**Hand-over note: visit to a plant research station**

The station treats single caned plants along narrow field paths. Today people walk the rows in protective suits. They want a wheeled plant spraying robot, which an operator drives by radio from a safe distance.

**Volume and cost:** 10 a year, at a build cost of about €12,000 each.

**The plants**
- Rows on both sides of the path, stems 900 mm from its centre line. Either row must be treated without turning the vehicle round.
- Plants up to 190 mm across, wetted from three sides in one pass.
- A vertical sweep of at least 700 mm, starting no higher than 650 mm above the ground, in 6 s or less.
- At least 4 litres of water-based spray per fill, at 3 bar, steady through short bursts.

**The ground**
- Gates are 700 mm wide; shade wires hang at 1.6 m.
- Turning radius 1.2 m or less, at the middle of the vehicle.
- 0.9 m/s on the path, slopes of 8%, and 45 mm ridges under one wheel with all wheels still on the ground.
- It must stand on the slope without power, and a dead robot must be easy to push or tow away.

**Supply and mass**
- 24 V, 540 W rated load, three hours of work per charge.
- 63 kg dry, so that two people can roll it up a van ramp.

**Surroundings and people**
- Outdoors, in its own spray mist and light rain.
- People work beside it. Where a moving part can trap a hand, it may push with 140 N at most.
- It may press on a plant with 20 N at most.
- It must stop if the radio link drops, and have stop buttons within reach.

---

## What a plant 900 mm away asks for

My parts add up to about 72 kg dry (estimate), or 77 kg filled. That is 755 N, or 189 N a wheel; I allow three times that for knocks. An 8% slope takes 60 N and soft ground about 38 N more, so the wheels must push with 98 N.

The sprayer has to come in from the side, surround the plant, sweep upright, and back out before the robot drives on. The same has to work on the other side.

| Question | Chosen | Alternative | Why it loses |
|---|---|---|---|
| Wet three sides | level fork with seven nozzles | one nozzle led round the plant | needs extra driven motions at every height |
| Both rows | one mast on a turntable | two masts | a second lift drive, rods, carriage and lance: about 6 kg and their cost |
| Enter the plant | straight cross slide | swing in with the turntable | the fork's arm sweeps through the plant |
| Turning | steered front wheels | skid steering | scrub of 0.6 × 755 N × 0.315 m = 143 N·m; over a 0.55 m track that is 26 N·m per driven wheel, against 15 peak |
| Ridges | swinging rear axle | rigid frame | lifts a wheel, perhaps a driven one |
| Lift | ball screw | toothed belt | cheaper and weaker in thrust, but a torn belt drops the carriage |
| Pressure | air-driven pump | pressurised liquid tank | 3 bar on a flat 318 × 180 mm lid is 17 kN |

An electric pump would be lighter than compressor and air tank, but it would start and stop in each short burst. The air-driven pump simply stalls at the regulated pressure.

## Fork and cross slide

The nozzle tips stand 257 mm apart, 33 mm clear of a 190 mm plant on each side. The middle of the nozzles reaches 937 mm from the centre line. The slide travels 306 mm and draws the fork's tip back to 734 mm. The plant's near edge is at 805 mm, so 71 mm stay free for driving past.

The slide is open, so its thrust must be harmless by itself. A 0.4 N·m motor on a 20 mm lead gives 0.4 × 2π / 0.020 × 0.9 = 113 N. Slope, seals and acceleration need about 30 N (estimate).

The rails stand on walls 75 mm high. With 28 mm blocks this puts the platform 103 mm above the tray, over a liquid tank 99 mm high with its cap.

## Mast and lance

A 16 × 20 ball screw lifts the carriage on two 12 mm rods, 64 mm apart. The motor gives 0.4 × 2π / 0.020 × 0.9 = 113 N; the carriage with lance weighs about 18 N. A 0.55 N·m motor on a 10 mm lead would push a trapped hand with 311 N, over twice the 140 N allowed. A power-off brake holds it, since a ball screw runs back. The motor hangs below the platform; a lip seal on a stainless sleeve keeps water off the screw's lower bearings.

The lance is 12 × 2 mm stainless tube. At 205 MPa it yields at 205 × 136 mm³ / 760 mm = 37 N sideways on the fork's tip, and a few newtons less downward because of its own weight. An arm of the fork, 10 × 1 mm, yields at 205 × 58 mm³ / 348 mm = 34 N. The controller therefore backs off at 15 N.

## Turntable

A crossed roller ring carries the tray. A 20-tooth pinion walks round a fixed gear of 150 teeth. With the 5:1 gearhead the motor gives 0.4 × 5 × 7.5 = 15 N·m before losses; starting, slope and friction need about 9 N·m (estimate). A 0.55 N·m motor on a 10:1 gearhead would press a hand at the stop with 35 N·m / 0.125 m = 280 N. The stops allow -92 to 182 degrees, which covers right, ahead and left. A printed guard fills the nips at the pinion.

## Steering and rear axle

A servo drives a rack and two tie rods. Turning both front tyres on the spot takes about 7 N·m at the kingpins (estimate). Over the arms' 52 mm that is 135 N on the rack and 2.7 N·m at the pinion's 20 mm radius; at full lock, where one arm's lever shrinks to 32 mm, it is 3.5 N·m. The servo gives 4 N·m rated and 8 peak. At peak, the shaft sees 400 / cos 20° = 426 N, against its rating of 600 N.

The rear axle swings 5.5 degrees each way on a 12 mm pin: 550 × sin 5.5° = 53 mm between the wheels. This leaves a three-point base with 275 × 320 / 630 = 140 mm to each side under the turntable. The centre of mass lies some 40 mm off, and the slope adds about 32 mm (estimates).

Each rear motor gives 6 N·m, together 120 N at the ground. Their power-off brakes have latching hand releases, and the rear deck carries two tow eyes.

At its peak of 15 N·m a driven wheel pushes with 15 N·m / 0.1 m = 150 N, and less torque would climb ridges still worse. So a mudguard of 3 mm sheet, screwed to the swinging axle, covers the upper half of each driven tyre. It stands 5 to 9 mm off the tread, too little for a hand; whether soil packs in there is to be tested. The lower half stays open, since a guard down to the ground would catch on the ridges. There a tyre can still trap a hand against the ground, and people beside the robot must be warned of it. This miss stays open: a bumper that stops the drives on touch has to be worked out.

## Power, cables and hoses

The 24 V, 20 Ah battery lies low in the chassis between end stops. A gasketed box in the rear deck holds fuses, safety relay and two contactors in series. The stop loop runs through two stop buttons and a watchdog relay that opens when the radio falls silent.

The supply takes a slack turn under the turntable and rises through the hub's 60 mm bore. Three cables and two air lines reach the platform in a rolling loop. The delivery hose is held midway, so one half follows the slide and the other the lift.

## Ten a year: stock, plate and no tooling

The cost aim rules out castings and moulds. Nearly all shapes come from plate, bar, profile and tube; drives, guides and valves are bought.

| Pieces | Material | Process |
|---|---|---|
| Floor, middle plate, deck, tray, platform | 6061-T6 | laser cut; tapped, bored and reamed where needed |
| Knuckles, rear carriers, rail walls, mast foot, carriage | 6061-T6 | sawn and milled |
| Frame posts and bars | 6063-T6 profile | sawn, tapped or drilled |
| Side panels, mudguards, boxes | 5052-H32 | laser cut, bent; boxes TIG welded |
| Axles, kingpins | stainless 304 | turned; axles also milled for their keys |
| Lance and fork | stainless 304 | sawn, turned, bent, milled, silver-soldered |
| Rack and pinions | C45 | toothed by cutting |
| Slew gear | 6061-T6 | hobbed |
| Pinion guard | PETG | printed |
| Box gaskets | foam | laser cut |

Sheet bends have an inside radius of one thickness. On tray and platform, the motor's pilot seat and the dowel holes are cut in one set-up. Each rail wall takes one dowel in a round hole and the other in a slot, so tray and wall can be reamed apart.

## Assembly and service

1. Posts, steering slide, knuckles and servo go on the floor plate; then battery, panels and middle plate.
2. The rear axle is built aside and pinned into its hangers; mudguards, wheels, deck, base frame and turntable follow.
3. Tray and mast are built aside. Dowels and the walls' milled shoulders set the two rails parallel.
4. The liquid tank goes on the tray before the platform with the mast; lance, air tank, boxes, hoses and cables come last.

The power box opens upward behind the base plate, the filter bowls come off downward, and a bent lance is unclamped and replaced.

## Check against the brief

| Target | Verdict |
|---|---|
| €12,000 at 10 a year | not costed; served by stock material, no tooling and a single mast |
| Rows at 900 mm, both sides | met: 937 mm |
| 190 mm plant, three sides | size met; wetting to be tested |
| Sweep 700 mm from 650 mm, 6 s | met: 577 to 1,367 mm between stops; 700 mm in 4.7 s at 150 mm/s; the time is to be tested |
| 4 litres | met on level ground: 4.9 inside, about 4.6 above the outlet; on an 8% slope along the path up to 0.3 more stays behind, and the 4.3 left are to be measured |
| 3 bar, steady | to be tested |
| 700 mm gate | met with the lance turned ahead: 604 mm over the tyres, about 630 with air tubes |
| 1.6 m height | met: 1,427 mm |
| Radius 1.2 m | met: about 1.08 m |
| 0.9 m/s, 8% slope | met: 1.05 m/s; 120 N against 98 N |
| Stand without power; push or tow | brakes, releases and eyes fitted; holding to be tested |
| 45 mm ridge | wheels on the ground: met, 53 mm of swing, 61 mm of ground clearance; climbing a sharp edge from rest: missed, it takes about 189 × 1.52 = 287 N, plus 28 N for the other wheels on soft ground, against 300 N at peak and 0.6 × 378 = 227 N of grip; larger or driven front wheels must be worked out, the station asked how sharp its ridges are, and the climb tested with the weight of the steering guard, tyre bumper and compressor hood on board |
| 540 W rated | met with the turret's drives at rest: wheel motors, steering servo and compressor take 402 W when driving; the stepper driver would add 132 W, and valves and controller 16 W, together 550 W, so the controller must keep those drives still meanwhile |
| Three hours | to be tested: 480 Wh allow 160 W on average |
| 63 kg dry | missed: about 72 kg, and the steering guard, tyre bumper, compressor hood and any new front wheels add to it; can the station's two people still roll that up their ramp? |
| Mist and rain | missed at the compressor, which has no stated sealing class: it needs a vented hood that lets its heat out and fits between shelf posts and gauge, and this has still to be worked out; the rest is to be tested, with wheel, lift, cross and slew motors bought to IP65; battery, limit switches, valve coils and pressure switch still need a class specified |
| 140 N on a hand | missed at the steering rack (400 N) and at the open lower half of the driven tyres (150 N each at peak); met at the cross slide (113 N, about 125 N down the slope); not shown at the lift (131 N) and the turntable's stop (139 N), whose sums below rest on estimates, both to be measured; the upper half of the driven tyres runs under mudguards |
| 20 N on a plant | to be tested: set to 15 N |
| Stop on radio loss, stop buttons | built in; to be tested |

To spare hands, lift and turntable each have a 0.4 N·m motor like the slide's. The lift pushes with 113 N, or 113 + 18 = 131 N downward, before the filled hose's weight. The turntable's stop pushes with 15 / 0.125 = 120 N, or 139 N where the slope adds 60 N × 0.04 m = 2.4 N·m. Both forces come so near 140 N that they must be measured, and the lift's sweep must be timed. If either is over, its motor's current must be set lower. Steering alone takes up to 3.5 / 0.020 = 175 N at the rack, so a fixed guard, clear of the front tyres' swing, must keep hands off rack and tie rods. Its shape has still to be worked out, since the tie rods reach the steering arms just where the tyres swing in; how hard those tyres squeeze a hand against the side panels must be measured.

The weakest spot is the slim mast in twist. At mid-height, 15 N sideways on the fork's tip loads each rod with 190 N. That bends it 190 × 880³ / (192 × 210,000 × 1,018) = 3 mm, and this twist alone moves the tip about 80 mm. Only 33 mm are free beside the plant, so the fork's sway in a sweep must be measured, and the rods made thicker if it touches; the controller must let the fork settle before it enters a plant. The lance has no breakaway, so a hard snag bends it. Screws and rails run open, in grease, and need regular cleaning.

The model that follows has neither the steering guard nor the tyres' bumper nor the compressor's hood. Guard, bumper, ridge climbing, the fork's sway, the forces to be measured on a hand and the station's answer on the mass hold up its release; the hood must be settled before it works in the wet.

design.py (build123d, millimetres) builds the pieces and their assembly, and ends with product, the parts list, where each made piece names the folder of its shop programs. Its other words: bodies: what moves as one, the first standing still; joins: how the copies of a body hold; joints: a tree, each at 0 in the pose drawn; stops: copies that meet at the end of a range; loops: pins that close a linkage; couples: gears, screws, belts and cables; rolls: how it runs on the floor; cables: drawn only; order: each copy with the way it comes from, and how far; show: about six seconds of the product at work; along: threaded on before the wire is fixed; carries: the load of its use; yearly: how many are made in a year; spec: the ratings, loads, sizes and flows of such a product; drives: what moves each axis; tools: tool points with their payload; unit: two parts of one bought reducer or screw; tolerances: datums, sizes and fits that matter, by piece. Part 1 of 6:

FILE: design.py
"""Wheeled plant spraying robot: steered chassis, turntable, cross slide, ball screw lift and forked lance."""
import math

from build123d import *


# ---- Wheels and axles. The front is -y; the lance points to +x.
WHEEL_D, TYRE_W, RIM_D, TRACK = 200, 54, 158, 550
AXLE_Z = WHEEL_D / 2
FRONT_Y, REAR_Y = -310, 320
CARRIER_X, CARRIER_L = 192, 70  # middle and length of knuckles and rear carriers
CARRIER_IN, CARRIER_OUT = CARRIER_X - CARRIER_L / 2, CARRIER_X + CARRIER_L / 2
HUB_IN, HUB_L = 12, 22  # the hub starts HUB_IN inside the wheel's middle
WHEEL_SPACER_L = TRACK / 2 - HUB_IN - CARRIER_OUT
AXLE_D, AXLE_THREAD, AXLE_THREAD_L = 15, 12, 19
JOURNAL_L = CARRIER_L + WHEEL_SPACER_L + HUB_L - 1
KEY_W, KEY_L, KEY_DEPTH = 5, 16, 3  # DIN 6885 A
KEY_AT = JOURNAL_L - 10
B6202, B6001, B6000 = (15, 35, 11), (12, 28, 8), (10, 26, 8)  # ball bearings: bore, outside, width
LEAD_IN, PRESS = 0.5, 0.02  # chamfer of bores and shaft ends; interference of the pressed bearing rings (N7)
SEAT_PLAY, FLOAT = 0.1, 0.5  # behind each wheel bearing and beside a ball screw's far bearing
SLIP, DOWEL, DOWEL_L = 0.02, 4, 12  # play of a bored pilot or a dowel's sliding end; dowels ISO 2338

# ---- Chassis
PLATE, DECK_T, PROFILE = 5, 4, 20
FLOOR_Z, FRAME_POST_L, ROUND_POST_L, ROUND_POST_D = 64, 114, 64, 16
FLOOR_TOP = FLOOR_Z + PLATE
MID_Z = FLOOR_TOP + FRAME_POST_L
MID_TOP = MID_Z + PLATE
DECK_Z = MID_TOP + ROUND_POST_L
DECK_TOP = DECK_Z + DECK_T
WAIST, FLARE_Y, FLARE_ANGLE, FLARE_L = 172, 112, 35, 68
FLARE = (math.cos(math.radians(FLARE_ANGLE)), math.sin(math.radians(FLARE_ANGLE)))
FLARE_END = (WAIST + FLARE_L * FLARE[0], FLARE_Y + FLARE_L * FLARE[1])
NOSE = [(170, -370), (222, -335), (222, -290), (WAIST, -225)]
TAIL = [(FLARE_END[0], 335), (190, 380)]
PANEL_T, PANEL_FRONT, PANEL_SCREW_DZ = 3, -222, 42
PANEL_Z = FLOOR_TOP + FRAME_POST_L / 2
PANEL_POST_Y, FLARE_POST_AT, CHEVRON_Y = (-205, 95), 54, (-140, -45, 50)
FLARE_POST = (WAIST + FLARE_POST_AT * FLARE[0] - (PANEL_T + PROFILE / 2) * FLARE[1], FLARE_Y + FLARE_POST_AT * FLARE[1] + (PANEL_T + PROFILE / 2) * FLARE[0])


def both(*points):
    """The points and their mirror images across the centre line."""
    return [(side * x, *rest) for x, *rest in points for side in (1, -1)]


def square(across, along, x=0, y=0):
    return [(x + i * across / 2, y + j * along / 2) for i in (-1, 1) for j in (-1, 1)]


def circle(diameter, count, start=0):
    return [(diameter / 2 * math.cos(a), diameter / 2 * math.sin(a)) for a in (math.radians(start + 360 * k / count) for k in range(count))]


def polar(radius, angle, aside=0):
    """The point at a radius and an angle, moved aside anticlockwise."""
    c, s = math.cos(math.radians(angle)), math.sin(math.radians(angle))
    return (radius * c - aside * s, radius * s + aside * c)


def level(points, z):
    return [(x, y, z) for x, y in points]


SQUARE_POSTS = both((104, -358), *[(WAIST - PANEL_T - PROFILE / 2, y) for y in PANEL_POST_Y])
FRAME_POSTS = SQUARE_POSTS + both(FLARE_POST)
DECK_POSTS = both((199, -303), (212, 285))
NOSE_BOLTS = both((33, -355))  # two spare fixing points
KNUCKLE_GUARD = (166, -349)
BATTERY, BATTERY_Y, STRAP_X, STRAP_W, STRAP_T, STRAP_FOOT = (240, 166, 100), -30, 70, 25, 3, 26
FOAM, FOAM_SQUEEZED, STRAP_PLAY = (STRAP_W, 120, 6), 4, 1  # pad between strap and battery
STRAP_INSIDE, STRAP_HOLE = BATTERY[2] + FOAM_SQUEEZED, BATTERY[1] / 2 + STRAP_FOOT - 7
STRAP_SCREWS = square(2 * STRAP_X, 2 * STRAP_HOLE, 0, BATTERY_Y)
WHEEL_DRIVER, WHEEL_DRIVER_AT = (220, 110, 40), (0, -215)
SMALL_CLIP, BIG_CLIP, HOSE_CLIP = (8, 10, 1.2, 4.4, 12, 17), (18, 12, 1.4, 5.3, 17, 23), (25, 15, 1.6, 5.3, 21, 27)  # P-clips: bore, width, band, hole, reach of the hole and of the leg
LOWER_CLIP = (-5, 122)  # grips the turret's cable below its twist
EAR, EAR_T = 14, 3  # mounting ears of bought cases
GROMMET_HOLE, PLUS_WAY, MINUS_WAY, WHEEL_WAY, SERVO_WAY = 20, (194, 190), (106, 160), (20, 182), (0, -122)  # where cables rise through the middle plate
MID_GROMMETS = [PLUS_WAY, MINUS_WAY, *both(WHEEL_WAY), SERVO_WAY]
DECK_FLARE_Y = (160, 215)  # the deck widens under the ends of the side bars
MID_WINDOW, DECK_WINDOW, MOTOR_WINDOW = (260, 200), (300, 330), 62  # the servo and the lift motor come out through a MOTOR_WINDOW


def ears(size, at):
    return [(at[0] + side * (size[0] + EAR) / 2, at[1]) for side in (-1, 1)]


# ---- Steering
KNUCKLE_W, KINGPIN_COLLAR = 44, 4
KNUCKLE_LOW, KNUCKLE_HIGH = FLOOR_TOP + KINGPIN_COLLAR - AXLE_Z, FLOOR_TOP + ROUND_POST_L - KINGPIN_COLLAR - AXLE_Z
KINGPINS = both((CARRIER_X, FRONT_Y))
AXLE_PLATE_Z, AXLE_PLATE_T = FLOOR_TOP + ROUND_POST_L, 6
AXLE_PLATE_TOP = AXLE_PLATE_Z + AXLE_PLATE_T
ARM_ANGLE, ARM_W, ARM_PIVOT = (40, 25, 4), 50, (16, 52)  # the arms aim at the middle of the rear axle
ARM_SCREWS = both((18, 17))
BALL_W, BALL_SPACER_L, ROD_END_L, TIE_ROD_L = 9, 5.5, 30, 95
BALL_Z = AXLE_Z - BALL_SPACER_L - BALL_W / 2
SLIDER_W, SLIDER_T, SLIDER_Y, SLIDER_LOW, SLIDER_TOP, SLIDER_BALL_X, SLIDER_TRAVEL = 104, 6, -252, 76, 129, 42, 28
RAIL_W, RAIL_PITCH, BLOCK_H, BLOCK_HOLES = 15, 60, 28, 26  # size 15 profile rail
STEER_RAIL_L, STEER_RAIL_Z, STEER_WALL = 130, 99, (140, 12, 44)
STEER_WALL_Y = SLIDER_Y + BLOCK_H + STEER_WALL[1] / 2
STEER_WALL_SCREWS = both((35, STEER_WALL_Y))
MODULE, PINION_TEETH, SLEW_TEETH, FACE_W, BACKLASH = 2, 20, 150, 10, 0.2
PINION_R, PINION_HUB_D, PINION_HUB_L, PINION_SCREW_Z = MODULE * PINION_TEETH / 2, 28, 7, 4
DRIVE_SHAFT, DRIVE_KEY, DRIVE_KEY_TOP, KEYWAY_TOP = 12, 4, 7.5, 7.8  # shafts of the geared motors, with keys and hub keyways to DIN 6885
RACK_H, RACK_GAPS, RACK_SCREW_X = 17, 15, 30
SERVO_Y = SLIDER_Y + RACK_H - MODULE + PINION_R
STEER_RANGE = math.degrees(SLIDER_TRAVEL / PINION_R)  # from the middle to each stop; the controller halts the rack 1 mm short of it
AXLE_POSTS = both((112, -312), (SLIDER_W / 2 + SLIDER_TRAVEL + ROUND_POST_D / 2, -246))  # the rear pair stops the rack
NEMA_W, NEMA_HOLES, NEMA_PILOT, NEMA_SHAFT, NEMA_SHAFT_L, NEMA_FLAT, NEMA_FLANGE = 56.4, 47.14, 38.1, 8, 24, 3.5, 5  # NEMA 23 face
SERVO_SCREWS, SERVO_PILOT = square(NEMA_HOLES, NEMA_HOLES, 0, SERVO_Y), 48  # the pinion passes through the pilot's bore

# ---- Swinging rear axle
REAR_CARRIER_W, REAR_HEAD_L, CHEEK_T, HANGER_T, SWING_PIN_D, SWING_PLAY = 64, 30, 6, 12, 12, 0.5
GEARMOTOR_D, GEARMOTOR_L, GEARMOTOR_PCD, GEARMOTOR_SHAFT_L = 57, 138, 46, 22
BRAKE_LEVER, BRAKE_LEVER_AT, BRAKE_LEVER_ANGLE, BRAKE_THROW = (72, 10, 4), 103, 45, 30  # hand release: reach, width and thickness; behind the motor's face; above the horizontal; its throw
CHEEK_SCREWS, CHEEK_SCREW_Z = (-22, 22), -22
HANGER_DY = REAR_CARRIER_W / 2 + CHEEK_T + 1 + SWING_PLAY + HANGER_T / 2
HANGER_SCREW_X = 25
HANGER_SCREWS = square(2 * HANGER_SCREW_X, 2 * HANGER_DY, 0, REAR_Y)
SWING_PIN_GRIP = 2 * HANGER_DY + HANGER_T
BUFFER_D, BUFFER_H, BUFFERS = 25, 30, both((205, REAR_Y))
SWING = 5.5
MUDGUARD_X, MUDGUARD_R, MUDGUARD_TAB_W, MUDGUARD_SCREWS = (238, 246, 302), WHEEL_D / 2 + 5, 50, both((17, 24))  # its tab clears the middle plate when the axle swings; tab's inner face and both edges of the arch
MUDGUARD_SPACER_L = MUDGUARD_X[0] - CARRIER_OUT

# ---- Base frame and turntable
SIDE_BAR_X, SIDE_BAR_L, CROSS_BAR_Y, BAR_BOLT_X = 202, 430, 205, 130
CROSS_BAR_L = 2 * SIDE_BAR_X - PROFILE
BAR_BOLTS, BASE_SCREWS = square(2 * BAR_BOLT_X, 2 * CROSS_BAR_Y), square(2 * SIDE_BAR_X, 340)
BASE, BASE_Z = (500, 440), DECK_TOP + PROFILE
RING_BORE, RING_D, RING_H, RING_PITCH, RING_CLEAR = 80, 165, 22, 124, 130  # crossed roller ring RU124
RING_INNER_SCREWS, RING_OUTER_SCREWS = circle(97, 10), circle(148, 10)
RING_Z = BASE_Z + PLATE
RING_TOP, GEAR_RECESS = RING_Z + RING_H, 3  # the recess centres the gear on the outer ring
GEAR_Z = RING_TOP - GEAR_RECESS
GEAR_TOP = GEAR_Z + FACE_W
SLEW_HUB_D, SLEW_HUB_H, SLEW_HUB_BORE, SLEW_SPIGOT, TRAY_RECESS = 114, 24, 60, 2, 2.2  # the tray stays closed over the hub
SLEW_MOTOR_Y = MODULE * (SLEW_TEETH + PINION_TEETH) / 2
GUARD, GUARD_GAP, GUARD_SCREWS, INSERT_L = (88, 200, 42), 3, both((35, 186)), 6  # finger guard round the slew pinion: width, rear edge and height
SLEW_RANGE, PAD_H = [-92, 182], 3  # from stop to stop; the controller keeps 2 degrees short of each
LUG, LUG_R, LUG_ANGLE, LUG_SCREW_Y = (20, 40, 14), 125, 54, 13  # it hangs under the tray and meets the stop on the gear
SLEW_STOP_W, SLEW_STOP_T, SLEW_STOP_SCREW_ANGLE = 26, 12, 18
SLEW_STOP_ANGLE, SLEW_STOP_HALF = LUG_ANGLE + sum(SLEW_RANGE) / 2 + 180, 180 - (SLEW_RANGE[1] - SLEW_RANGE[0]) / 2
SLEW_STOP_SCREWS = [polar(LUG_R, SLEW_STOP_ANGLE + side * SLEW_STOP_SCREW_ANGLE) for side in (-1, 1)]
LUG_SCREWS = [polar(LUG_R, LUG_ANGLE, side * LUG_SCREW_Y) for side in (-1, 1)]
SUPPLY_D, SUPPLY_SQUEEZED, HUB_GROOVE, SUPPLY_RISE_R = 8, 7.5, 10, 208  # the supply leaves the hub by a groove, passes the lug and rises outside the gear

# ---- Turret
TRAY, TRAY_Z = (544, 430), RING_TOP + SLEW_HUB_H
TRAY_TOP = TRAY_Z + PLATE
STOP = (10, 20, 108)
STOP_SCREW_Z = (20, 55)
WALL = (TRAY[0] - 2 * STOP[0], RAIL_W, 75)
WALL_Y = (-(TRAY[1] - RAIL_W) / 2, 75)
WALL_SCREW_X, RAIL_HOLES = (-210, -90, 90, 210), 9
WALL_TOP = TRAY_TOP + WALL[2]
SHOULDER, WALL_DOWEL_X = (5, 3), (-235, 235)  # each rail lies against a milled shoulder of this width and height
WALL_SLOT_BAND = 0.04  # each way on the milled slot's width
WALL_SLOT = (6, DOWEL + SLIP + WALL_SLOT_BAND)  # a wall takes the dowel at the motor's end in a round hole, and the far one in a slot along the rail
WALL_POCKET, WALL_POCKET_R, WALL_POCKET_X, WALL_POCKET_Z = (112, 30, 15), 8, (-183, -61, 61, 183), 34  # in the inner face
VESSEL, VESSEL_AT = (318, 180, 95), (99, -98)
VESSEL_SCREWS = square(VESSEL[0] + EAR, 110, *VESSEL_AT)
FILLER_AT, FILLER_D, DRAIN_AT, DRAIN_D, DRAIN_L = (2, -45), 56, (240, -170), 20, 17  # the filler is free at both ends of the slide; the drain looks through the tray
SCREW_D, SCREW_START, NUT_D, NUT_FLANGE, NUT_PCD = 16, 70, 28, 10, 38  # ball screw; its fixed bearings end SCREW_START from the motor
LIFT_LEAD, CROSS_LEAD = 20, 20  # the steep leads keep the thrust of the open lift and cross slide under the 140 N that a hand bears
SCREW_LOCK_L, SCREW_END_L, COUPLING_L = 12, 15, 30
COUPLING_AT = SCREW_START - 2 * B6001[2] - SCREW_LOCK_L - COUPLING_L
NUT_SCREWS, COVER, COVER_SCREWS = circle(NUT_PCD, 4, 45), (38, 4), square(28, 28)
CROSS_Y, CROSS_Z, CROSS_THREAD_L, CROSS_BLOCK_W, CROSS_BLOCK_T, CROSS_FIXED_T = 116, 375, 442, 44, 12, 24
CROSS_MOTOR_X, MOTOR_PLATE_W, MOTOR_PLATE_T = -TRAY[0] / 2, 58, 10
CROSS_SHOULDER = CROSS_MOTOR_X + SCREW_START
CROSS_FIXED_X, CROSS_END_X = CROSS_SHOULDER - 2 * B6001[2], CROSS_SHOULDER + CROSS_THREAD_L
CROSS_FOOT_DY, NUT_BRACKET_X, NUT_BRACKET_T = 14, 192, 20
CROSS_FEET = [(x, CROSS_Y + side * CROSS_FOOT_DY) for x in (CROSS_MOTOR_X + MOTOR_PLATE_T / 2, CROSS_FIXED_X + CROSS_FIXED_T / 2, CROSS_END_X + CROSS_BLOCK_T / 2) for side in (-1, 1)]
MOTOR_PLATE_DOWELS, FIXED_BLOCK_DOWELS, END_BLOCK_DOWELS = both((23, MOTOR_PLATE_T / 2)), [(0, 5), (0, CROSS_FIXED_T - 5)], [(0, CROSS_BLOCK_T / 2)]  # across and along the screw
TRAY_DOWELS = [(x, y) for x in WALL_DOWEL_X for y in WALL_Y] + [(x + dx, CROSS_Y + dy) for x, dowels in ((CROSS_MOTOR_X, MOTOR_PLATE_DOWELS), (CROSS_FIXED_X, FIXED_BLOCK_DOWELS), (CROSS_END_X, END_BLOCK_DOWELS)) for dy, dx in dowels]
CROSS_SENSORS = [(-104, 385), (225, 385)]  # they see the ball nut's flange, and each switches just before its stop
SENSOR, SENSOR_HOLES, SPOT_FACE = (32, 20, 8), (-11, 11), 1
LOOP_Y, LOOP_CLIP_X = (68, 128), (85, -80)  # the loop of cables and air lines rolls between a clip on the platform and one on the trough
LOOP_SCREWS = [(x, y + side * BIG_CLIP[4]) for x, y, side in zip(LOOP_CLIP_X, LOOP_Y, (-1, 1))]
TROUGH_X, TROUGH_Y, TROUGH_T, TROUGH_POSTS, FENCE = (-92, 135), (100, 138), 3, both((55, 151)), (84, 24)  # the fence keeps the loop off the slew motor
TROUGH_Z = TRAY_TOP + FRAME_POST_L
SHELF_POST_L, SHELF_POSTS, SHELF_X, SHELF_Y = 139, [(262, 158), (262, 205), (140, 205)], (128, 274), (78, 232)
SHELF_Z = TRAY_TOP + SHELF_POST_L
SHELF_TOP = SHELF_Z + PLATE
BOX, BOX_AT, BOX_T = (124, 110, 170), (200, 155), 2
BOX_FLANGE, GASKET_T, GASKET_SQUEEZED, GASKET_SPACER_D = (140, 154, 3), 3, 2, 8
BOX_LOW, BOX_SCREWS = GASKET_SQUEEZED + BOX_FLANGE[2], square(80, 138)
VENT_AT, VENT_HOLE = (30, 124), 6
STATION, STATION_WALL, STATION_Z, STATION_SCREWS = (68, 27, 53), 2.5, 125, [(-20, -27), (20, 27)]  # stop station on the left box's back: width, height of base and lid; the receiver takes the same screws on the right
CLINCH = (5.4, 0.9, 7.9, 2)  # self-clinching nut M4: diameter and length of shank and body
RISER_X, RISER_Y = 154, (124, 152, 180)  # tubes and cables enter the boxes from below; the right shelf has the rear two ways
SHELF_GROMMETS = [(RISER_X, y) for y in RISER_Y]
SUPPLY_WAYS, LOOM_WAYS = [(SUPPLY_D, -2.5, 0), (4, 4, -3), (3, 4.5, 2.5)], [(7, 0, 3.8), (4, 4.6, -1.5), (4, -4.6, -1.5), (4, 0, -5)]  # a sealing hole for each cable: diameter, x and y
STEPPER_DRIVER, STEPPER_DRIVER_AT = (62, 62, 128), (-205, 180)
COMPRESSOR, COMPRESSOR_AT = (62, 62, 128), (205, 180)
PUMP, PUMP_AT = (56, 70, 110), (-210, RISER_Y[1])
BOARD, BOARD_AT, BOARD_HOLES, STANDOFF_L = (92, 98, 1.6), (211, 155), square(82, 88), 10
BOARD_PLUGS = (-37, -42)  # x of the left row and y of the front row
VALVE_PLATE_T, LIQUID_VALVE_AT, LIQUID_VALVE_SCREWS = 4, (-296, 40, 432), (-10, 10)

# ---- Power box: a welded tub that hangs in the rear of the deck, with the controls in its lid. Places are from its middle.
POWER_BOX, POWER_BOX_Y, POWER_BOX_GAP, POWER_RIM, POWER_LID_T = (330, 120, 59), 300, 3, (370, 158), 3  # the gap in the deck leaves room for the rim's weld
POWER_BOX_Z, POWER_LID_Z = DECK_TOP - POWER_BOX[2], DECK_TOP + BOX_T + GASKET_SQUEEZED
POWER_SCREWS = square(116, 142) + square(352, 142)
FUSE, FUSE_AT = (112, 36, 26), (91, -16)
CONTACTOR, CONTACTORS_AT = (50, 40, 45), [(-20, -30), (-20, 16)]  # two in series
LIMITER, LIMITER_AT = (44, 28, 24), (62, 22)  # inrush limiter
RELAY, RELAY_AT = (70, 50, 30), (-110, -9)  # safety relay
POWER_UNITS = [("Fuse block", FUSE, FUSE_AT), *[("Contactor", CONTACTOR, xy) for xy in CONTACTORS_AT], ("Inrush limiter", LIMITER, LIMITER_AT), ("Safety relay", RELAY, RELAY_AT)]
POWER_EARS = [point for _, size, xy in POWER_UNITS for point in ears(size, xy)]
SOCKET_Z, FUSE_WAYS = 18, (45, 15, -15, -45)  # height of the units' sockets; battery plus and minus, wheel driver and turret on the fuse block's front
GLAND_HOLE, GLAND_X = 16.2, [FUSE_AT[0] + x for x in FUSE_WAYS] + [RELAY_AT[0]]  # M16 x 1.5, each in line with its socket
POWER_VENT_AT = (-60, 36)
STOP_AT, START_AT, SOCKET_AT, ISOLATOR_AT, PANEL_HOLE = (134, 36), (75, 36), (-80, 36), (-134, 36), 22.3  # 22 mm panel devices

# ---- Platform, air set and mast
PLATFORM_X, PLATFORM_Y, PLATFORM_T, BLOCK_X = (38, 256), (-228, 96), 6, (112, 212)
PLATFORM_Z = WALL_TOP + BLOCK_H
PLATFORM_TOP = PLATFORM_Z + PLATFORM_T
CROSS_RANGE = [-WALL[0] / 2 - PLATFORM_X[0], WALL[0] / 2 - PLATFORM_X[1]]
FRONT_BLOCK_SCREWS, REAR_BLOCK_SCREWS = ([p for x in BLOCK_X for p in square(BLOCK_HOLES, BLOCK_HOLES, x, y)] for y in WALL_Y)
LIFT_CABLE_AT = (162, 25)
NUT_BRACKET_SCREWS = [(NUT_BRACKET_X + NUT_BRACKET_T / 2, CROSS_Y + side * CROSS_FOOT_DY) for side in (-1, 1)]
TANK_AT, TANK_D, TANK_WALL, TANK_SEAMS, TANK_HEAD, TANK_FEET, TANK_FOOT_R, TANK_FOOT_T = (146, -115), 178, 2, (78, 326), 41, (-75, 45, 165), 100, 4
TANK_SCREWS = [(TANK_AT[0] + x, TANK_AT[1] + y) for x, y in circle(2 * TANK_FOOT_R, 3, TANK_FEET[0])]
TANK_LAP = 14
G14, G14_PITCH = 13.157, 1.337  # pipe thread G1/4
AIR_POST, AIR_POST_L, AIR_PLATE_T, AIR_PLATE_SCREW_Z = (48, -188), 324, 3, (520, 752)
AIR_PLATE_X = AIR_POST[0] - PROFILE / 2 - AIR_PLATE_T
REGULATOR_Z, REGULATOR_DY = 718, 22
AIR_VALVE_AT, AIR_VALVE_SCREWS = (-246, 590), (-17.5, 17.5)  # before the bowls, which come off downward
HOSE_CLIP_AT, HOSE_ARM_W = (-60, 776), 28  # an arm of the air plate carries the delivery hose
SHUT_OFF_AT, SHUT_OFF_SCREWS = (-190, 796), (-10, 10)
BRACKET_L, BRACKET_T, BRACKET_HOLE = 20, 3, 12  # cast corner bracket for 20 x 20 profile
BATTERY_STOP_X = BATTERY[0] / 2 + STRAP_PLAY  # a corner bracket at each end keeps the battery under its straps
BATTERY_STOP_SCREWS = both((BATTERY_STOP_X + BRACKET_HOLE, BATTERY_Y))
MAST_AT, MAST_W, MAST_DEEP, ROD_D, ROD_X, LIFT_SPAN = (226, 25), 98, 48, 12, 32, 900  # foot and head hold the sensor strip clear of the carriage
LIFT_SHOULDER = PLATFORM_Z + SCREW_START
FOOT_Z, FOOT_H, HEAD_Z, HEAD_H = LIFT_SHOULDER - 2 * B6001[2], 36, LIFT_SHOULDER + LIFT_SPAN, 16
SEAL, SEAL_SLEEVE_L = (15, 30, 7), 22  # shaft seal DIN 3760 AS, flush in the foot's top; it runs on a sleeve under the screw's shoulder
LIFT_THREAD_L = LIFT_SPAN - SEAL_SLEEVE_L
GUTTER = (15, 8)  # a notch that drains the lift motor's face over the platform's edge: depth and width
ROD_SEATS = (30, 12)  # depth in foot and head
ROD_PIN_AT = 6  # spring pins ISO 8752, this far from each end of a rod
ROD_Z = FOOT_Z + FOOT_H - ROD_SEATS[0]
ROD_L = HEAD_Z + ROD_SEATS[1] - ROD_Z
MAST_BRACKET_W, MAST_BRACKET_T, MAST_SCREW_X, MAST_SCREW_Z, MAST_FOOT_X = 68, 8, 19, 24, 14
MAST_SLOT, MAST_SLOT_Z = (26, 8), 38
MAST_FLANGE, MAST_RIB, MAST_RIB_R, MAST_RIB_LAND = 20, 6, 9, 2  # the front bracket is an angle, with a rib at its right edge
MAST_DOWEL_X, MAST_DOWEL_OUT, MAST_DOWEL_Y = 29, 5, (MAST_DEEP + MAST_BRACKET_T) / 2  # two dowels in each face of the foot, and one from the platform into each bracket
MAST_DOWELS = [(MAST_AT[0], MAST_AT[1] + side * MAST_DOWEL_Y) for side in (-1, 1)]
MAST_FRONT_SCREWS, MAST_REAR_SCREWS = ([(MAST_AT[0] + x, MAST_AT[1] + y) for x, y in both((MAST_FOOT_X, y))] for y in (-MAST_DEEP / 2 - MAST_BRACKET_T - MAST_FLANGE / 2, MAST_DOWEL_Y))
CAP_X, CAP_T, CAP_SCREWS = (-8, MAST_W / 2), 6, [(0, -18), (0, 18), (20, 0)]
STRIP, STRIP_Y, STRIP_SCREW_Y, STRIP_LOW = (25, 30, 3), 38, 16, 18  # an angle; its back lies STRIP_Y behind the mast's middle
STRIP_SCREW_Z = (FOOT_Z + 27, HEAD_Z + HEAD_H / 2)
CARRIAGE, CARRIAGE_Z, BUSH_D, BUSH_L = (90, 46, 62), 990, 21, 57
RING_BUFFER_D, RING_BUFFER_H = 22, 25  # they give at most 7 mm at full speed and thrust; the nut's screws are then 3 mm above the foot
LIFT_RANGE = [FOOT_Z + FOOT_H + RING_BUFFER_H - CARRIAGE_Z, HEAD_Z - PAD_H - CARRIAGE_Z - CARRIAGE[2]]
MAGNET, MAGNET_X, GLUE_GAP = (10, 3), 35, 0.1  # in the carriage's back; the lift's switches answer to it alone
LIFT_SENSOR_X, LIFT_SENSOR_Z = MAST_W / 2 + STRIP[2] - MAGNET_X, [CARRIAGE_Z + CARRIAGE[2] / 2 + end for end in LIFT_RANGE]  # each switches some 8 mm before its stop

# ---- Lance and fork
CLAMP, CLAMP_SLEEVE_L, CLAMP_SLEEVE_D, CLAMP_GAP, CLAMP_SCREWS = (64, 48, 12), 96, 18, 0.4, square(48, 32)
LANCE_Y, LANCE_Z = MAST_AT[1] - CARRIAGE[1] / 2 - CLAMP_GAP, 1017
LANCE_D, LANCE_WALL, LANCE_START, LANCE_L = 12, 2, 168, 446  # it yields at 34 N on the fork's tip; the controller stops an axis at 15 N
SOCKET_D, SOCKET_L, SOCKET_GRIP, SOLDER_GAP = 20, 26, 8, 0.1
LANCE_ROOT, LANCE_TIP = LANCE_START + SOCKET_GRIP - SOCKET_L, LANCE_START + LANCE_L - SOCKET_GRIP + SOCKET_L
UNION_L, UNION_NUT, TEE, TEE_CROSS, TEE_GRIP = 32, (24, 21), (36, 25, 20), 22, 6
TEE_X = LANCE_TIP + UNION_L
FORK_D, FORK_WALL, FORK_LEG, FORK_R, FORK_STRAIGHT, CENTRE_PIPE_L = 10, 1, 24, 120, 222, 64  # the nozzles stand 257 apart, clear of a plant 190 across
FORK_ROOT = TEE[1] / 2 - TEE_GRIP
NOZZLE_AT, NOZZLE_THREAD, NOZZLE_FEED, NOZZLE_L = (40, 125, 210), 5, 4, 11  # along each arm's straight
BOSS, BOSS_RISE, PLUG_HEAD, PLUG_L = (12, 8, 8), 11, 2, 5  # a nozzle's seat lies BOSS_RISE from the tube's axis
VALVE_MALE, VALVE_L = 9, 33

UP, DOWN, RIGHT, LEFT, BACK, FRONT = (0, 0, 1), (0, 0, -1), (1, 0, 0), (-1, 0, 0), (0, 1, 0), (0, -1, 0)
LOW = (Align.CENTER, Align.CENTER, Align.MIN)
PITCH = {3: 0.5, 4: 0.7, 5: 0.8, 6: 1, 8: 1.25, 12: 1.75, G14: G14_PITCH}
CLEAR = {3: 3.4, 4: 4.5, 5: 5.5, 6: 6.6}
SUNK_HEAD = 2.24  # ISO 10642
HOLE_TABLE = []  # kind, diameter, mouth, way and depth of each hole, in the order drawn


# ======== Features
def at(origin, z_dir=UP, x_dir=None):
    return Plane(origin=origin, z_dir=z_dir, x_dir=x_dir).location


def block(x, y, z, mode=Mode.ADD):
    """A box between two values on each axis."""
    with Locations((min(x), min(y), min(z))):
        Box(abs(x[1] - x[0]), abs(y[1] - y[0]), abs(z[1] - z[0]), align=(Align.MIN,) * 3, mode=mode)


def rod(d, length, starts=((0, 0, 0),), way=UP, mode=Mode.ADD):
    with Locations(*[at(p, way) for p in starts]):
        Cylinder(d / 2, length, align=LOW, mode=mode)


def hexagon(flats, length, start=(0, 0, 0), way=UP, mode=Mode.ADD):
    with BuildSketch(at(start, way)) as section:
        RegularPolygon(flats / 2, 6, major_radius=False)
    extrude(section.sketch, length, dir=way, mode=mode)


def prism(points, length, plane=Plane.XY, radius=0, mode=Mode.ADD):
    with BuildSketch(plane) as section:
        Polygon(*points, align=None)
        if radius:
            fillet(section.vertices(), radius)
    extrude(section.sketch, length, dir=plane.z_dir, mode=mode)


def turned(points, mode=Mode.ADD):
    """Revolves (radius, z) points about z."""
    with BuildSketch(Plane.XZ) as section:
        Polygon(*points, align=None)
    revolve(section.sketch, Axis.Z, mode=mode)


def symmetric(half):
    return half + [(-x, y) for x, y in reversed(half)]


def rectangle(x, y):
    return [(x[0], y[0]), (x[1], y[0]), (x[1], y[1]), (x[0], y[1])]


def about(size):
    return (-size / 2, size / 2)


def hole(d, mouths, depth, way=DOWN, kind="plain"):
    HOLE_TABLE.extend((kind, d, tuple(p), way, depth) for p in mouths)
    rod(d, depth, mouths, way, Mode.SUBTRACT)


def cone(d, depth, mouths, way):
    with Locations(*[at(p, way) for p in mouths]):
        Cone(d / 2, d / 2 - depth, depth, align=LOW, mode=Mode.SUBTRACT)


def tapped(thread, mouths, depth, way=DOWN):
    hole(thread, mouths, depth, way, "tapped")


def reamed(d, mouths, depth, way=DOWN):
    hole(d, mouths, depth, way, "reamed")
    cone(d + 2 * LEAD_IN, LEAD_IN, mouths, way)


def seat(d, mouths, depth, way=DOWN):
    """A bored seat with its lead-in."""
    hole(d, mouths, depth, way, "seat")
    cone(d + 2 * LEAD_IN, LEAD_IN, mouths, way)


def countersunk(thread, mouths, depth, way=DOWN):
    hole(CLEAR[thread], mouths, depth, way, "countersunk")
    cone(SUNK_HEAD * thread, (SUNK_HEAD * thread - CLEAR[thread]) / 2, mouths, way)


def folded(line, thickness, width, plane=Plane.XY):
    """Sheet along its middle line, bent with an inside radius of one thickness, centred on the plane."""
    with BuildLine() as middle:
        FilletPolyline(*line, radius=1.5 * thickness)
    wire = middle.wire()
    left, right = (wire.offset_2d(thickness / 2, side=side, closed=False) for side in (Side.LEFT, Side.RIGHT))
    ends = [[w.position_at(k) for k in (0, 1)] for w in (left, right)]
    caps = [Edge.make_line(p, min(ends[1], key=lambda q: (q - p).length)) for p in ends[0]]
    extrude(plane * Face(Wire(left.edges() + right.edges() + caps)), width / 2, both=True)


def teeth(count, z):
    """An involute spur gear of 20 degrees, FACE_W wide, with a tooth on +x."""
    pitch_r = MODULE * count / 2
    base_r, tip_r, root_r = pitch_r * math.cos(math.radians(20)), pitch_r + MODULE, pitch_r - 1.25 * MODULE
    involute = lambda r: math.tan(math.acos(min(base_r / r, 1))) - math.acos(min(base_r / r, 1))
    half = lambda r: (math.pi * MODULE / 2 - BACKLASH) / (2 * pitch_r) + involute(pitch_r) - involute(r)
    point = lambda r, a: (r * math.cos(a), r * math.sin(a), z)
    start_r, step, edges = max(base_r, root_r), 2 * math.pi / count, []
    for a in (k * step for k in range(count)):
        for side in (-1, 1):
            edges.append(Edge.make_three_point_arc(*[point(r, a + side * half(r)) for r in (start_r, (pitch_r + start_r + tip_r) / 3, tip_r)]))
            if start_r > root_r:
                edges.append(Edge.make_line(*[point(r, a + side * half(start_r)) for r in (root_r, start_r)]))
        edges.append(Edge.make_three_point_arc(*[point(tip_r, a + side * half(tip_r)) for side in (-1, 0, 1)]))
        edges.append(Edge.make_three_point_arc(*[point(root_r, a + b) for b in (half(start_r), step / 2, step - half(start_r))]))
    extrude(Face(Wire(edges)), FACE_W, dir=UP)


PROFILE_SIDE = [(-9.2, 10), (-3.1, 10), (-3.1, 8.2), (-5.5, 8.2), (-5.5, 6.6), (-2.8, 3.9), (2.8, 3.9), (5.5, 6.6), (5.5, 8.2), (3.1, 8.2), (3.1, 10), (9.2, 10)]  # 20 x 20, slot 6
PROFILE_OUTLINE = [(x * c + y * s, y * c - x * s) for c, s in ((1, 0), (0, 1), (-1, 0), (0, -1)) for x, y in PROFILE_SIDE][::-1]
PROFILE_CORE, END_TAP = 4.2, 16


def profile(length, ends=(UP, DOWN)):
    """A length of profile along z, tapped M5 at the ends named by the way the tap goes in."""
    prism(PROFILE_OUTLINE, length)
    rod(PROFILE_CORE, length, mode=Mode.SUBTRACT)
    for way in ends:
        tapped(5, [(0, 0, 0 if way == UP else length)], END_TAP, way)


def sleeve(outside, bore, length, edge=0.3):
    turned([(bore / 2, 0), (outside / 2 - edge, 0), (outside / 2, edge), (outside / 2, length - edge), (outside / 2 - edge, length), (bore / 2, length)])


def motor_window(x, y):
    prism(rectangle(about(MOTOR_WINDOW), about(MOTOR_WINDOW)), PLATE, Plane((x, y, 0)), 5, Mode.SUBTRACT)


# ======== Chassis
def make_floor_plate():
    with BuildPart() as plate:
        prism(symmetric(NOSE + [(WAIST, FLARE_Y), FLARE_END, (FLARE_END[0] - 20, 178)]), PLATE, radius=6)
        hole(CLEAR[5], level(FRAME_POSTS + STEER_WALL_SCREWS, PLATE), PLATE)
        hole(CLEAR[6], level(KINGPINS + AXLE_POSTS, PLATE), PLATE)
        tapped(5, level(STRAP_SCREWS + BATTERY_STOP_SCREWS + both((KNUCKLE_GUARD[0], KNUCKLE_GUARD[1] - BRACKET_HOLE)), PLATE), PLATE)
    return plate.part


def make_middle_plate():
    with BuildPart() as plate:
        prism(symmetric(NOSE + [(WAIST, FLARE_Y), FLARE_END] + TAIL), PLATE, radius=6)
        countersunk(5, level(FRAME_POSTS, PLATE), PLATE)
        hole(CLEAR[6], level(DECK_POSTS + HANGER_SCREWS + BUFFERS, PLATE), PLATE)
        tapped(5, level(NOSE_BOLTS, PLATE), PLATE)
        tapped(4, level(ears(WHEEL_DRIVER, WHEEL_DRIVER_AT) + [(LOWER_CLIP[0], LOWER_CLIP[1] + SMALL_CLIP[4])], PLATE), PLATE)
        hole(GROMMET_HOLE, level(MID_GROMMETS, PLATE), PLATE)
        prism(rectangle(*map(about, MID_WINDOW)), PLATE, radius=20, mode=Mode.SUBTRACT)
        motor_window(0, SERVO_Y)
    return plate.part


def make_deck():
    with BuildPart() as plate:
        prism(symmetric(NOSE + [(WAIST, DECK_FLARE_Y[0]), (FLARE_END[0], DECK_FLARE_Y[1])] + TAIL), DECK_T, radius=6)
        hole(CLEAR[6], level(DECK_POSTS, DECK_T), DECK_T)
        hole(CLEAR[5], level(BAR_BOLTS, DECK_T), DECK_T)
        hole(20, [(0, -277, DECK_T)], DECK_T)
        prism(rectangle(*map(about, DECK_WINDOW)), DECK_T, radius=20, mode=Mode.SUBTRACT)
        prism(rectangle(*[about(size + 2 * POWER_BOX_GAP) for size in POWER_BOX[:2]]), DECK_T, Plane((0, POWER_BOX_Y, 0)), 5, Mode.SUBTRACT)
        hole(CLINCH[0], [(x, POWER_BOX_Y + y, DECK_T) for x, y in POWER_SCREWS], DECK_T)
    return plate.part


def make_frame_post():
    with BuildPart() as post:
        profile(FRAME_POST_L)
    return post.part


def make_round_post():
    r = ROUND_POST_D / 2
    with BuildPart() as post:
        turned([(0, 0), (r - LEAD_IN, 0), (r, LEAD_IN), (r, ROUND_POST_L - LEAD_IN), (r - LEAD_IN, ROUND_POST_L), (0, ROUND_POST_L)])
        tapped(6, [(0, 0, 0)], END_TAP, UP)
        tapped(6, [(0, 0, ROUND_POST_L)], END_TAP)
    return post.part


def make_side_panel():
    """The right panel, about its mid-height; turned over, it is the left one."""
    half = PANEL_T / 2
    corner = (WAIST - half, FLARE_Y + half * math.tan(math.radians(45 - FLARE_ANGLE / 2)))
    flare = Plane(origin=(WAIST, FLARE_Y, 0), x_dir=(*FLARE, 0), z_dir=(FLARE[1], -FLARE[0], 0))
    side = Plane(origin=(WAIST, 0, 0), x_dir=BACK, z_dir=RIGHT)
    with BuildPart() as panel:
        folded([(corner[0], PANEL_FRONT), corner, (FLARE_END[0] - half * FLARE[1], FLARE_END[1] + half * FLARE[0])], PANEL_T, FRAME_POST_L - 2)
        for plane, tips, posts in ((side, CHEVRON_Y, PANEL_POST_Y), (flare, (14,), (FLARE_POST_AT,))):
            for tip in tips:  # arrow-shaped vents
                prism([(tip, 0), (tip + 18, -22), (tip + 30, -22), (tip + 13, 0), (tip + 30, 22), (tip + 18, 22)], PANEL_T, plane.offset(-PANEL_T), 1, Mode.SUBTRACT)
            rod(CLEAR[5], PANEL_T, [plane.from_local_coords((u, v)) for u in posts for v in (-PANEL_SCREW_DZ, PANEL_SCREW_DZ)], -plane.z_dir, Mode.SUBTRACT)
    return panel.part


def make_battery_strap():
    half, side = STRAP_T / 2, BATTERY[1] / 2 + STRAP_PLAY + STRAP_T / 2
    with BuildPart() as strap:
        folded(symmetric([(side, STRAP_INSIDE + half), (side, half), (BATTERY[1] / 2 + STRAP_FOOT, half)][::-1]), STRAP_T, STRAP_W, Plane.YZ)
        rod(CLEAR[5], STRAP_T, [(0, -STRAP_HOLE, 0), (0, STRAP_HOLE, 0)], UP, Mode.SUBTRACT)
    return strap.part


# ======== Steering and wheels
def make_axle_plate():
    with BuildPart() as plate:
        prism(symmetric([(22, -312), (50, -327), (CARRIER_X + 17, -327), (CARRIER_X + 17, -293), (105, -236), (50, -182)]), AXLE_PLATE_T, radius=12)
        hole(CLEAR[6], level(KINGPINS + AXLE_POSTS, AXLE_PLATE_T), AXLE_PLATE_T)
        seat(SERVO_PILOT + SLIP, [(0, SERVO_Y, AXLE_PLATE_T)], AXLE_PLATE_T)
        tapped(5, level(SERVO_SCREWS, AXLE_PLATE_T), AXLE_PLATE_T)
    return plate.part


def make_knuckle():
    with BuildPart() as knuckle:
        block(about(CARRIER_L), about(KNUCKLE_W), (KNUCKLE_LOW, KNUCKLE_HIGH))
        for end, way in ((CARRIER_L / 2, LEFT), (-CARRIER_L / 2, RIGHT)):
            seat(B6202[1] - PRESS, [(end, 0, 0)], B6202[2] + SEAT_PLAY, way)
        hole(25, [(CARRIER_L / 2, 0, 0)], CARRIER_L, LEFT)
        for face, way in ((KNUCKLE_HIGH, DOWN), (KNUCKLE_LOW, UP)):  # kingpin bearings
            seat(B6000[1] - PRESS, [(0, 0, face)], B6000[2], way)
            hole(20, [(0, 0, face)], B6000[2] + 1, way, "pocket")
        tapped(5, [(x, KNUCKLE_W / 2, z) for x, z in ARM_SCREWS], 14, FRONT)
    return knuckle.part


KINGPIN = [(0, 0), (6.9, 0), (7.2, 0.3), (7.2, KINGPIN_COLLAR), (5, KINGPIN_COLLAR), (5, 11.3), (4.5, 11.8), (0, 11.8)]


def make_kingpin():
    with BuildPart() as pin:
        turned(KINGPIN)
        tapped(6, [(0, 0, KINGPIN[-1][1])], KINGPIN[-1][1])
    return pin.part


def make_steering_arm():
    reach, rise, wall = ARM_ANGLE
    with BuildPart() as arm:
        prism([(0, 0), (reach, 0), (reach, wall), (wall, wall), (wall, rise), (0, rise)], ARM_W, Plane.YZ.offset(-ARM_W / 2))
        hole(CLEAR[5], [(x, 0, z) for x, z in ARM_SCREWS], wall, BACK)
        hole(6.1, both((ARM_PIVOT[0], ARM_PIVOT[1] - KNUCKLE_W / 2, 0)), wall, UP)
    return arm.part


def make_steering_wall():
    length, thick, high = STEER_WALL
    with BuildPart() as wall:
        block(about(length), about(thick), (0, high))
        tapped(4, [(k * RAIL_PITCH, -thick / 2, STEER_RAIL_Z - FLOOR_TOP) for k in (-1, 0, 1)], thick, BACK)
        tapped(5, [(x, 0, 0) for x, _ in STEER_WALL_SCREWS], END_TAP, UP)
    return wall.part


def make_slider_plate():
    """Drawn flat: its y is the height above the ground."""
    with BuildPart() as plate:
        prism(rectangle(about(SLIDER_W), (SLIDER_LOW, SLIDER_TOP)), SLIDER_T, radius=3)
        hole(CLEAR[4], level(square(BLOCK_HOLES, BLOCK_HOLES, 0, STEER_RAIL_Z) + both((RACK_SCREW_X, SLIDER_TOP - FACE_W / 2)), SLIDER_T), SLIDER_T)
        hole(6.2, both((SLIDER_BALL_X, BALL_Z, SLIDER_T)), SLIDER_T)
    return plate.part


def make_rack():
    slope, gap = math.tan(math.radians(20)), (math.pi * MODULE / 2 + BACKLASH) / 2
    with BuildPart() as rack:
        block(about(SLIDER_W), (0, RACK_H), (0, FACE_W))
        with BuildSketch():
            with Locations((0, RACK_H - MODULE)):
                with GridLocations(math.pi * MODULE, 1, RACK_GAPS, 1):
                    Polygon(*symmetric([(gap - 1.25 * MODULE * slope, -1.25 * MODULE), (gap + MODULE * slope, MODULE)]), align=None)
        extrude(amount=FACE_W, mode=Mode.SUBTRACT)
        tapped(4, both((RACK_SCREW_X, 0, FACE_W / 2)), 9, BACK)
    return rack.part


def keyway(start, end):
    block((0, KEYWAY_TOP), about(DRIVE_KEY), (start, end), Mode.SUBTRACT)

def make_pinion():
    """The key drives it; two set screws, one of them on the key, keep it in place."""
    with BuildPart() as pinion:
        teeth(PINION_TEETH, PINION_HUB_L)
        turned([(0, 0), (PINION_HUB_D / 2 - LEAD_IN, 0), (PINION_HUB_D / 2, LEAD_IN), (PINION_HUB_D / 2, PINION_HUB_L), (0, PINION_HUB_L)])
        reamed(DRIVE_SHAFT, [(0, 0, 0)], PINION_HUB_L + FACE_W, UP)
        keyway(0, PINION_HUB_L + FACE_W)
        tapped(4, [(PINION_HUB_D / 2, 0, PINION_SCREW_Z)], PINION_HUB_D / 2 - KEYWAY_TOP, LEFT)
        tapped(4, [(0, PINION_HUB_D / 2, PINION_SCREW_Z)], PINION_HUB_D / 2 - 5, FRONT)
    return pinion.part


BALL_SPACER = (9, 6.2)


def make_ball_spacer():
    with BuildPart() as spacer:
        sleeve(*BALL_SPACER, BALL_SPACER_L)
    return spacer.part


SPACER_D, SPACER_BORE = 20, 15.5
FRONT_SPACER_L, REAR_SPACER_L = CARRIER_L - 2 * B6202[2], CARRIER_L - REAR_HEAD_L - 2 * B6202[2]


def make_front_bearing_spacer():
    with BuildPart() as spacer:
        sleeve(SPACER_D, SPACER_BORE, FRONT_SPACER_L)
    return spacer.part


def make_rear_bearing_spacer():
    with BuildPart() as spacer:
        sleeve(SPACER_D, SPACER_BORE, REAR_SPACER_L)
    return spacer.part


def make_wheel_spacer():
    with BuildPart() as spacer:
        sleeve(SPACER_D, SPACER_BORE, WHEEL_SPACER_L)
    return spacer.part


AXLE_RELIEF_D, AXLE_RELIEF_L, AXLE_TIP = 9.4, 3, JOURNAL_L + AXLE_THREAD_L
AXLE_END = [(AXLE_D / 2, JOURNAL_L - LEAD_IN), (AXLE_D / 2 - LEAD_IN, JOURNAL_L), (AXLE_RELIEF_D / 2, JOURNAL_L), (AXLE_RELIEF_D / 2, JOURNAL_L + AXLE_RELIEF_L),
            (AXLE_THREAD / 2, JOURNAL_L + AXLE_RELIEF_L), (AXLE_THREAD / 2, AXLE_TIP - 1.2), (AXLE_THREAD / 2 - 1.2, AXLE_TIP), (0, AXLE_TIP)]
FRONT_AXLE = [(0, -4), (9.5, -4), (10, -3.5), (10, 0), (AXLE_D / 2, 0), *AXLE_END]  # z = 0 is the carrier's inner face
REAR_AXLE = [(0, 3), (12.5, 3), (13, 3.5), (13, REAR_HEAD_L - 1), (10, REAR_HEAD_L - 1), (10, REAR_HEAD_L), (AXLE_D / 2, REAR_HEAD_L), *AXLE_END]
KEYWAY_END, RELIEF_D = GEARMOTOR_SHAFT_L + 1, 5


def key_seat():
    with BuildSketch(Plane.YZ.offset(AXLE_D / 2 - KEY_DEPTH)) as slot:
        with Locations((0, KEY_AT)):
            SlotOverall(KEY_L, KEY_W, rotation=90)
    extrude(slot.sketch, KEY_DEPTH, dir=RIGHT, mode=Mode.SUBTRACT)


def make_front_axle():
    with BuildPart() as axle:
        turned(FRONT_AXLE)
        key_seat()
    return axle.part


def make_rear_axle():
    """Its head takes the gear motor's shaft and closes over the key; the keyway runs out in a cross hole."""
    end, head = REAR_AXLE[0][1], REAR_AXLE[2][0]
    with BuildPart() as axle:
        turned(REAR_AXLE)
        key_seat()
        reamed(DRIVE_SHAFT, [(0, 0, end)], KEYWAY_END + 3 - end, UP)
        hole(RELIEF_D, [(head, 0, KEYWAY_END)], head - 5, LEFT)
        keyway(end, KEYWAY_END)
    return axle.part


# ======== Swinging rear axle
def make_rear_carrier():
    """Along z from the motor's face; its y is up."""
    half = REAR_CARRIER_W / 2
    with BuildPart() as carrier:
        block((-half, half), (-half, half), (0, CARRIER_L))
        seat(B6202[1] - PRESS, [(0, 0, 0)], REAR_HEAD_L + B6202[2] + SEAT_PLAY, UP)
        seat(B6202[1] - PRESS, [(0, 0, CARRIER_L)], B6202[2] + SEAT_PLAY)
        hole(25, [(0, 0, CARRIER_L)], CARRIER_L - REAR_HEAD_L)
        hole(CLEAR[5], level(circle(GEARMOTOR_PCD, 4), CARRIER_L), CARRIER_L)
        for face, way in ((half, LEFT), (-half, RIGHT)):
            tapped(6, [(face, CHEEK_SCREW_Z, CARRIER_L / 2 + z) for z in CHEEK_SCREWS], 15, way)
        tapped(5, level(MUDGUARD_SCREWS, CARRIER_L), 14)
    return carrier.part


def make_swing_cheek():
    low = -REAR_CARRIER_W / 2
    with BuildPart() as cheek:
        prism(symmetric([(CARRIER_OUT, low), (CARRIER_OUT, -4), (150, -4), (20, 20)]), CHEEK_T, radius=4)
        hole(CLEAR[6], both(*[(CARRIER_X + x, CHEEK_SCREW_Z, CHEEK_T) for x in CHEEK_SCREWS]), CHEEK_T)
        reamed(SWING_PIN_D + 2, [(0, 0, CHEEK_T)], CHEEK_T)
    return cheek.part


def make_swing_hanger():
    top = MID_Z - AXLE_Z
    with BuildPart() as hanger:
        prism(symmetric([(16, -16), (HANGER_SCREW_X + 12, top - 25), (HANGER_SCREW_X + 12, top)]), HANGER_T, radius=2)
        reamed(SWING_PIN_D, [(0, 0, HANGER_T)], HANGER_T)
        tapped(6, both((HANGER_SCREW_X, top, HANGER_T / 2)), END_TAP, FRONT)
    return hanger.part


PIN_R, PIN_GROOVE, PIN_GROOVE_D, PIN_GROOVE_W = SWING_PIN_D / 2 - 0.02, SWING_PIN_GRIP + 0.8, 9, 1.15  # groove for E-clip DIN 6799 9
SWING_PIN = [(0, -3), (7.5, -3), (8, -2.5), (8, 0), (PIN_R, 0), (PIN_R, PIN_GROOVE), (PIN_GROOVE_D / 2, PIN_GROOVE), (PIN_GROOVE_D / 2, PIN_GROOVE + PIN_GROOVE_W),
             (PIN_R, PIN_GROOVE + PIN_GROOVE_W), (PIN_R, PIN_GROOVE + 3.5), (PIN_R - 1, PIN_GROOVE + 4.5), (0, PIN_GROOVE + 4.5)]


def make_swing_pin():
    with BuildPart() as pin:
        turned(SWING_PIN)
    return pin.part


def make_mudguard():
    """The right one, about the middle of the rear axle; turned round, it is the left one."""
    (tab, inner, outer), half = MUDGUARD_X, PANEL_T / 2
    top = MUDGUARD_R + half
    corners = [polar(top / math.cos(math.radians(15)), angle) for angle in range(15, 180, 30)]
    with BuildPart() as guard:
        folded([(top, 0), *corners, (-top, 0)], PANEL_T, outer - inner, Plane.YZ.offset((inner + outer) / 2))
        folded([(outer - 20, top), (tab + half, top), (tab + half, 14)], PANEL_T, MUDGUARD_TAB_W, Plane.XZ)
        rod(CLEAR[5], PANEL_T, [(tab, y, z) for y, z in MUDGUARD_SCREWS], RIGHT, Mode.SUBTRACT)
    return guard.part


def make_mudguard_spacer():
    with BuildPart() as spacer:
        sleeve(10, CLEAR[5], MUDGUARD_SPACER_L)
    return spacer.part


# ======== Base frame and turntable
def make_cross_bar():
    with BuildPart() as bar:
        profile(CROSS_BAR_L)
        hole(CLEAR[5], [(PROFILE / 2, 0, CROSS_BAR_L / 2 + z) for z in (-BAR_BOLT_X, BAR_BOLT_X)], PROFILE, LEFT)
    return bar.part


def make_side_bar():
    with BuildPart() as bar:
        profile(SIDE_BAR_L, ends=())
        hole(CLEAR[5], [(PROFILE / 2, 0, SIDE_BAR_L / 2 + z) for z in (-CROSS_BAR_Y, CROSS_BAR_Y)], PROFILE, LEFT)
    return bar.part


def make_base_plate():
    with BuildPart() as plate:
        prism(rectangle(about(BASE[0]), about(BASE[1])), PLATE, radius=3)
        hole(CLEAR[5], level(BAR_BOLTS + BASE_SCREWS, PLATE), PLATE)
        hole(RING_CLEAR, [(0, 0, PLATE)], PLATE)
        tapped(5, level(RING_OUTER_SCREWS, PLATE), PLATE)
    return plate.part


GEAR_SEAT = [((RING_D + SLIP) / 2 + LEAD_IN, 0), ((RING_D + SLIP) / 2, LEAD_IN), ((RING_D + SLIP) / 2, GEAR_RECESS)]


def make_slew_gear():
    with BuildPart() as gear:
        teeth(SLEW_TEETH, 0)
        hole(RING_CLEAR, [(0, 0, FACE_W)], FACE_W)
        turned([(0, 0), *GEAR_SEAT, (0, GEAR_RECESS)], Mode.SUBTRACT)
        hole(CLEAR[5], level(RING_OUTER_SCREWS, FACE_W), FACE_W - GEAR_RECESS)
        hole(48, level(circle(222, 10, SLEW_STOP_ANGLE), FACE_W), FACE_W)  # lightening holes
        tapped(5, level(SLEW_STOP_SCREWS, FACE_W), FACE_W)
    return gear.part


SLEW_STOP_FACE = LUG[1] / 2 + PAD_H  # from the lug's middle when it meets the pad


def make_slew_stop():
    """An arc about the turntable's axis; its ends lie square to the lug."""
    apex, far = SLEW_STOP_FACE / math.sin(math.radians(SLEW_STOP_HALF)), 2 * LUG_R
    with BuildPart() as stop:
        with BuildSketch():
            Circle(LUG_R + SLEW_STOP_W / 2)
            Circle(LUG_R - SLEW_STOP_W / 2, mode=Mode.SUBTRACT)
            Polygon((apex, 0), polar(far, -SLEW_STOP_HALF, SLEW_STOP_FACE), polar(far, SLEW_STOP_HALF, -SLEW_STOP_FACE), align=None, mode=Mode.INTERSECT)
        extrude(amount=SLEW_STOP_T)
        countersunk(5, [(*polar(LUG_R, side * SLEW_STOP_SCREW_ANGLE), SLEW_STOP_T) for side in (-1, 1)], SLEW_STOP_T)
    return stop.part


def cable_groove(d, deep, x, top):
    """A round-bottomed groove along x in a top face."""
    centre = top - deep + d / 2
    rod(d, x[1] - x[0], [(x[0], 0, centre)], RIGHT, Mode.SUBTRACT)
    block(x, about(d), (centre, top + d), Mode.SUBTRACT)


def make_slew_lug():
    """It also clamps the supply cable to the tray, above the cable's twist."""
    long, wide, high = LUG
    with BuildPart() as lug:
        block(about(long), about(wide), (0, high))
        cable_groove(SUPPLY_D, SUPPLY_SQUEEZED, about(long), high)
        tapped(5, [(0, side * LUG_SCREW_Y, high) for side in (-1, 1)], high)
    return lug.part


HUB_R, SPIGOT_R = SLEW_HUB_D / 2, RING_BORE / 2 - 0.02
SLEW_HUB = [(SLEW_HUB_BORE / 2, -SLEW_SPIGOT), (SPIGOT_R - LEAD_IN, -SLEW_SPIGOT), (SPIGOT_R, LEAD_IN - SLEW_SPIGOT), (SPIGOT_R, 0), (HUB_R, 0), (HUB_R, SLEW_HUB_H), (SPIGOT_R, SLEW_HUB_H),
            (SPIGOT_R, SLEW_HUB_H + SLEW_SPIGOT - LEAD_IN), (SPIGOT_R - LEAD_IN, SLEW_HUB_H + SLEW_SPIGOT), (SLEW_HUB_BORE / 2, SLEW_HUB_H + SLEW_SPIGOT)]


def make_slew_hub():
    with BuildPart() as hub:
        turned(SLEW_HUB)
        cable_groove(HUB_GROOVE, HUB_GROOVE, (0, HUB_R), SLEW_HUB_H)
        hole(CLEAR[5], [(*polar(x, -LUG_ANGLE, y), SLEW_HUB_H) for x, y in RING_INNER_SCREWS], SLEW_HUB_H)
    return hub.part
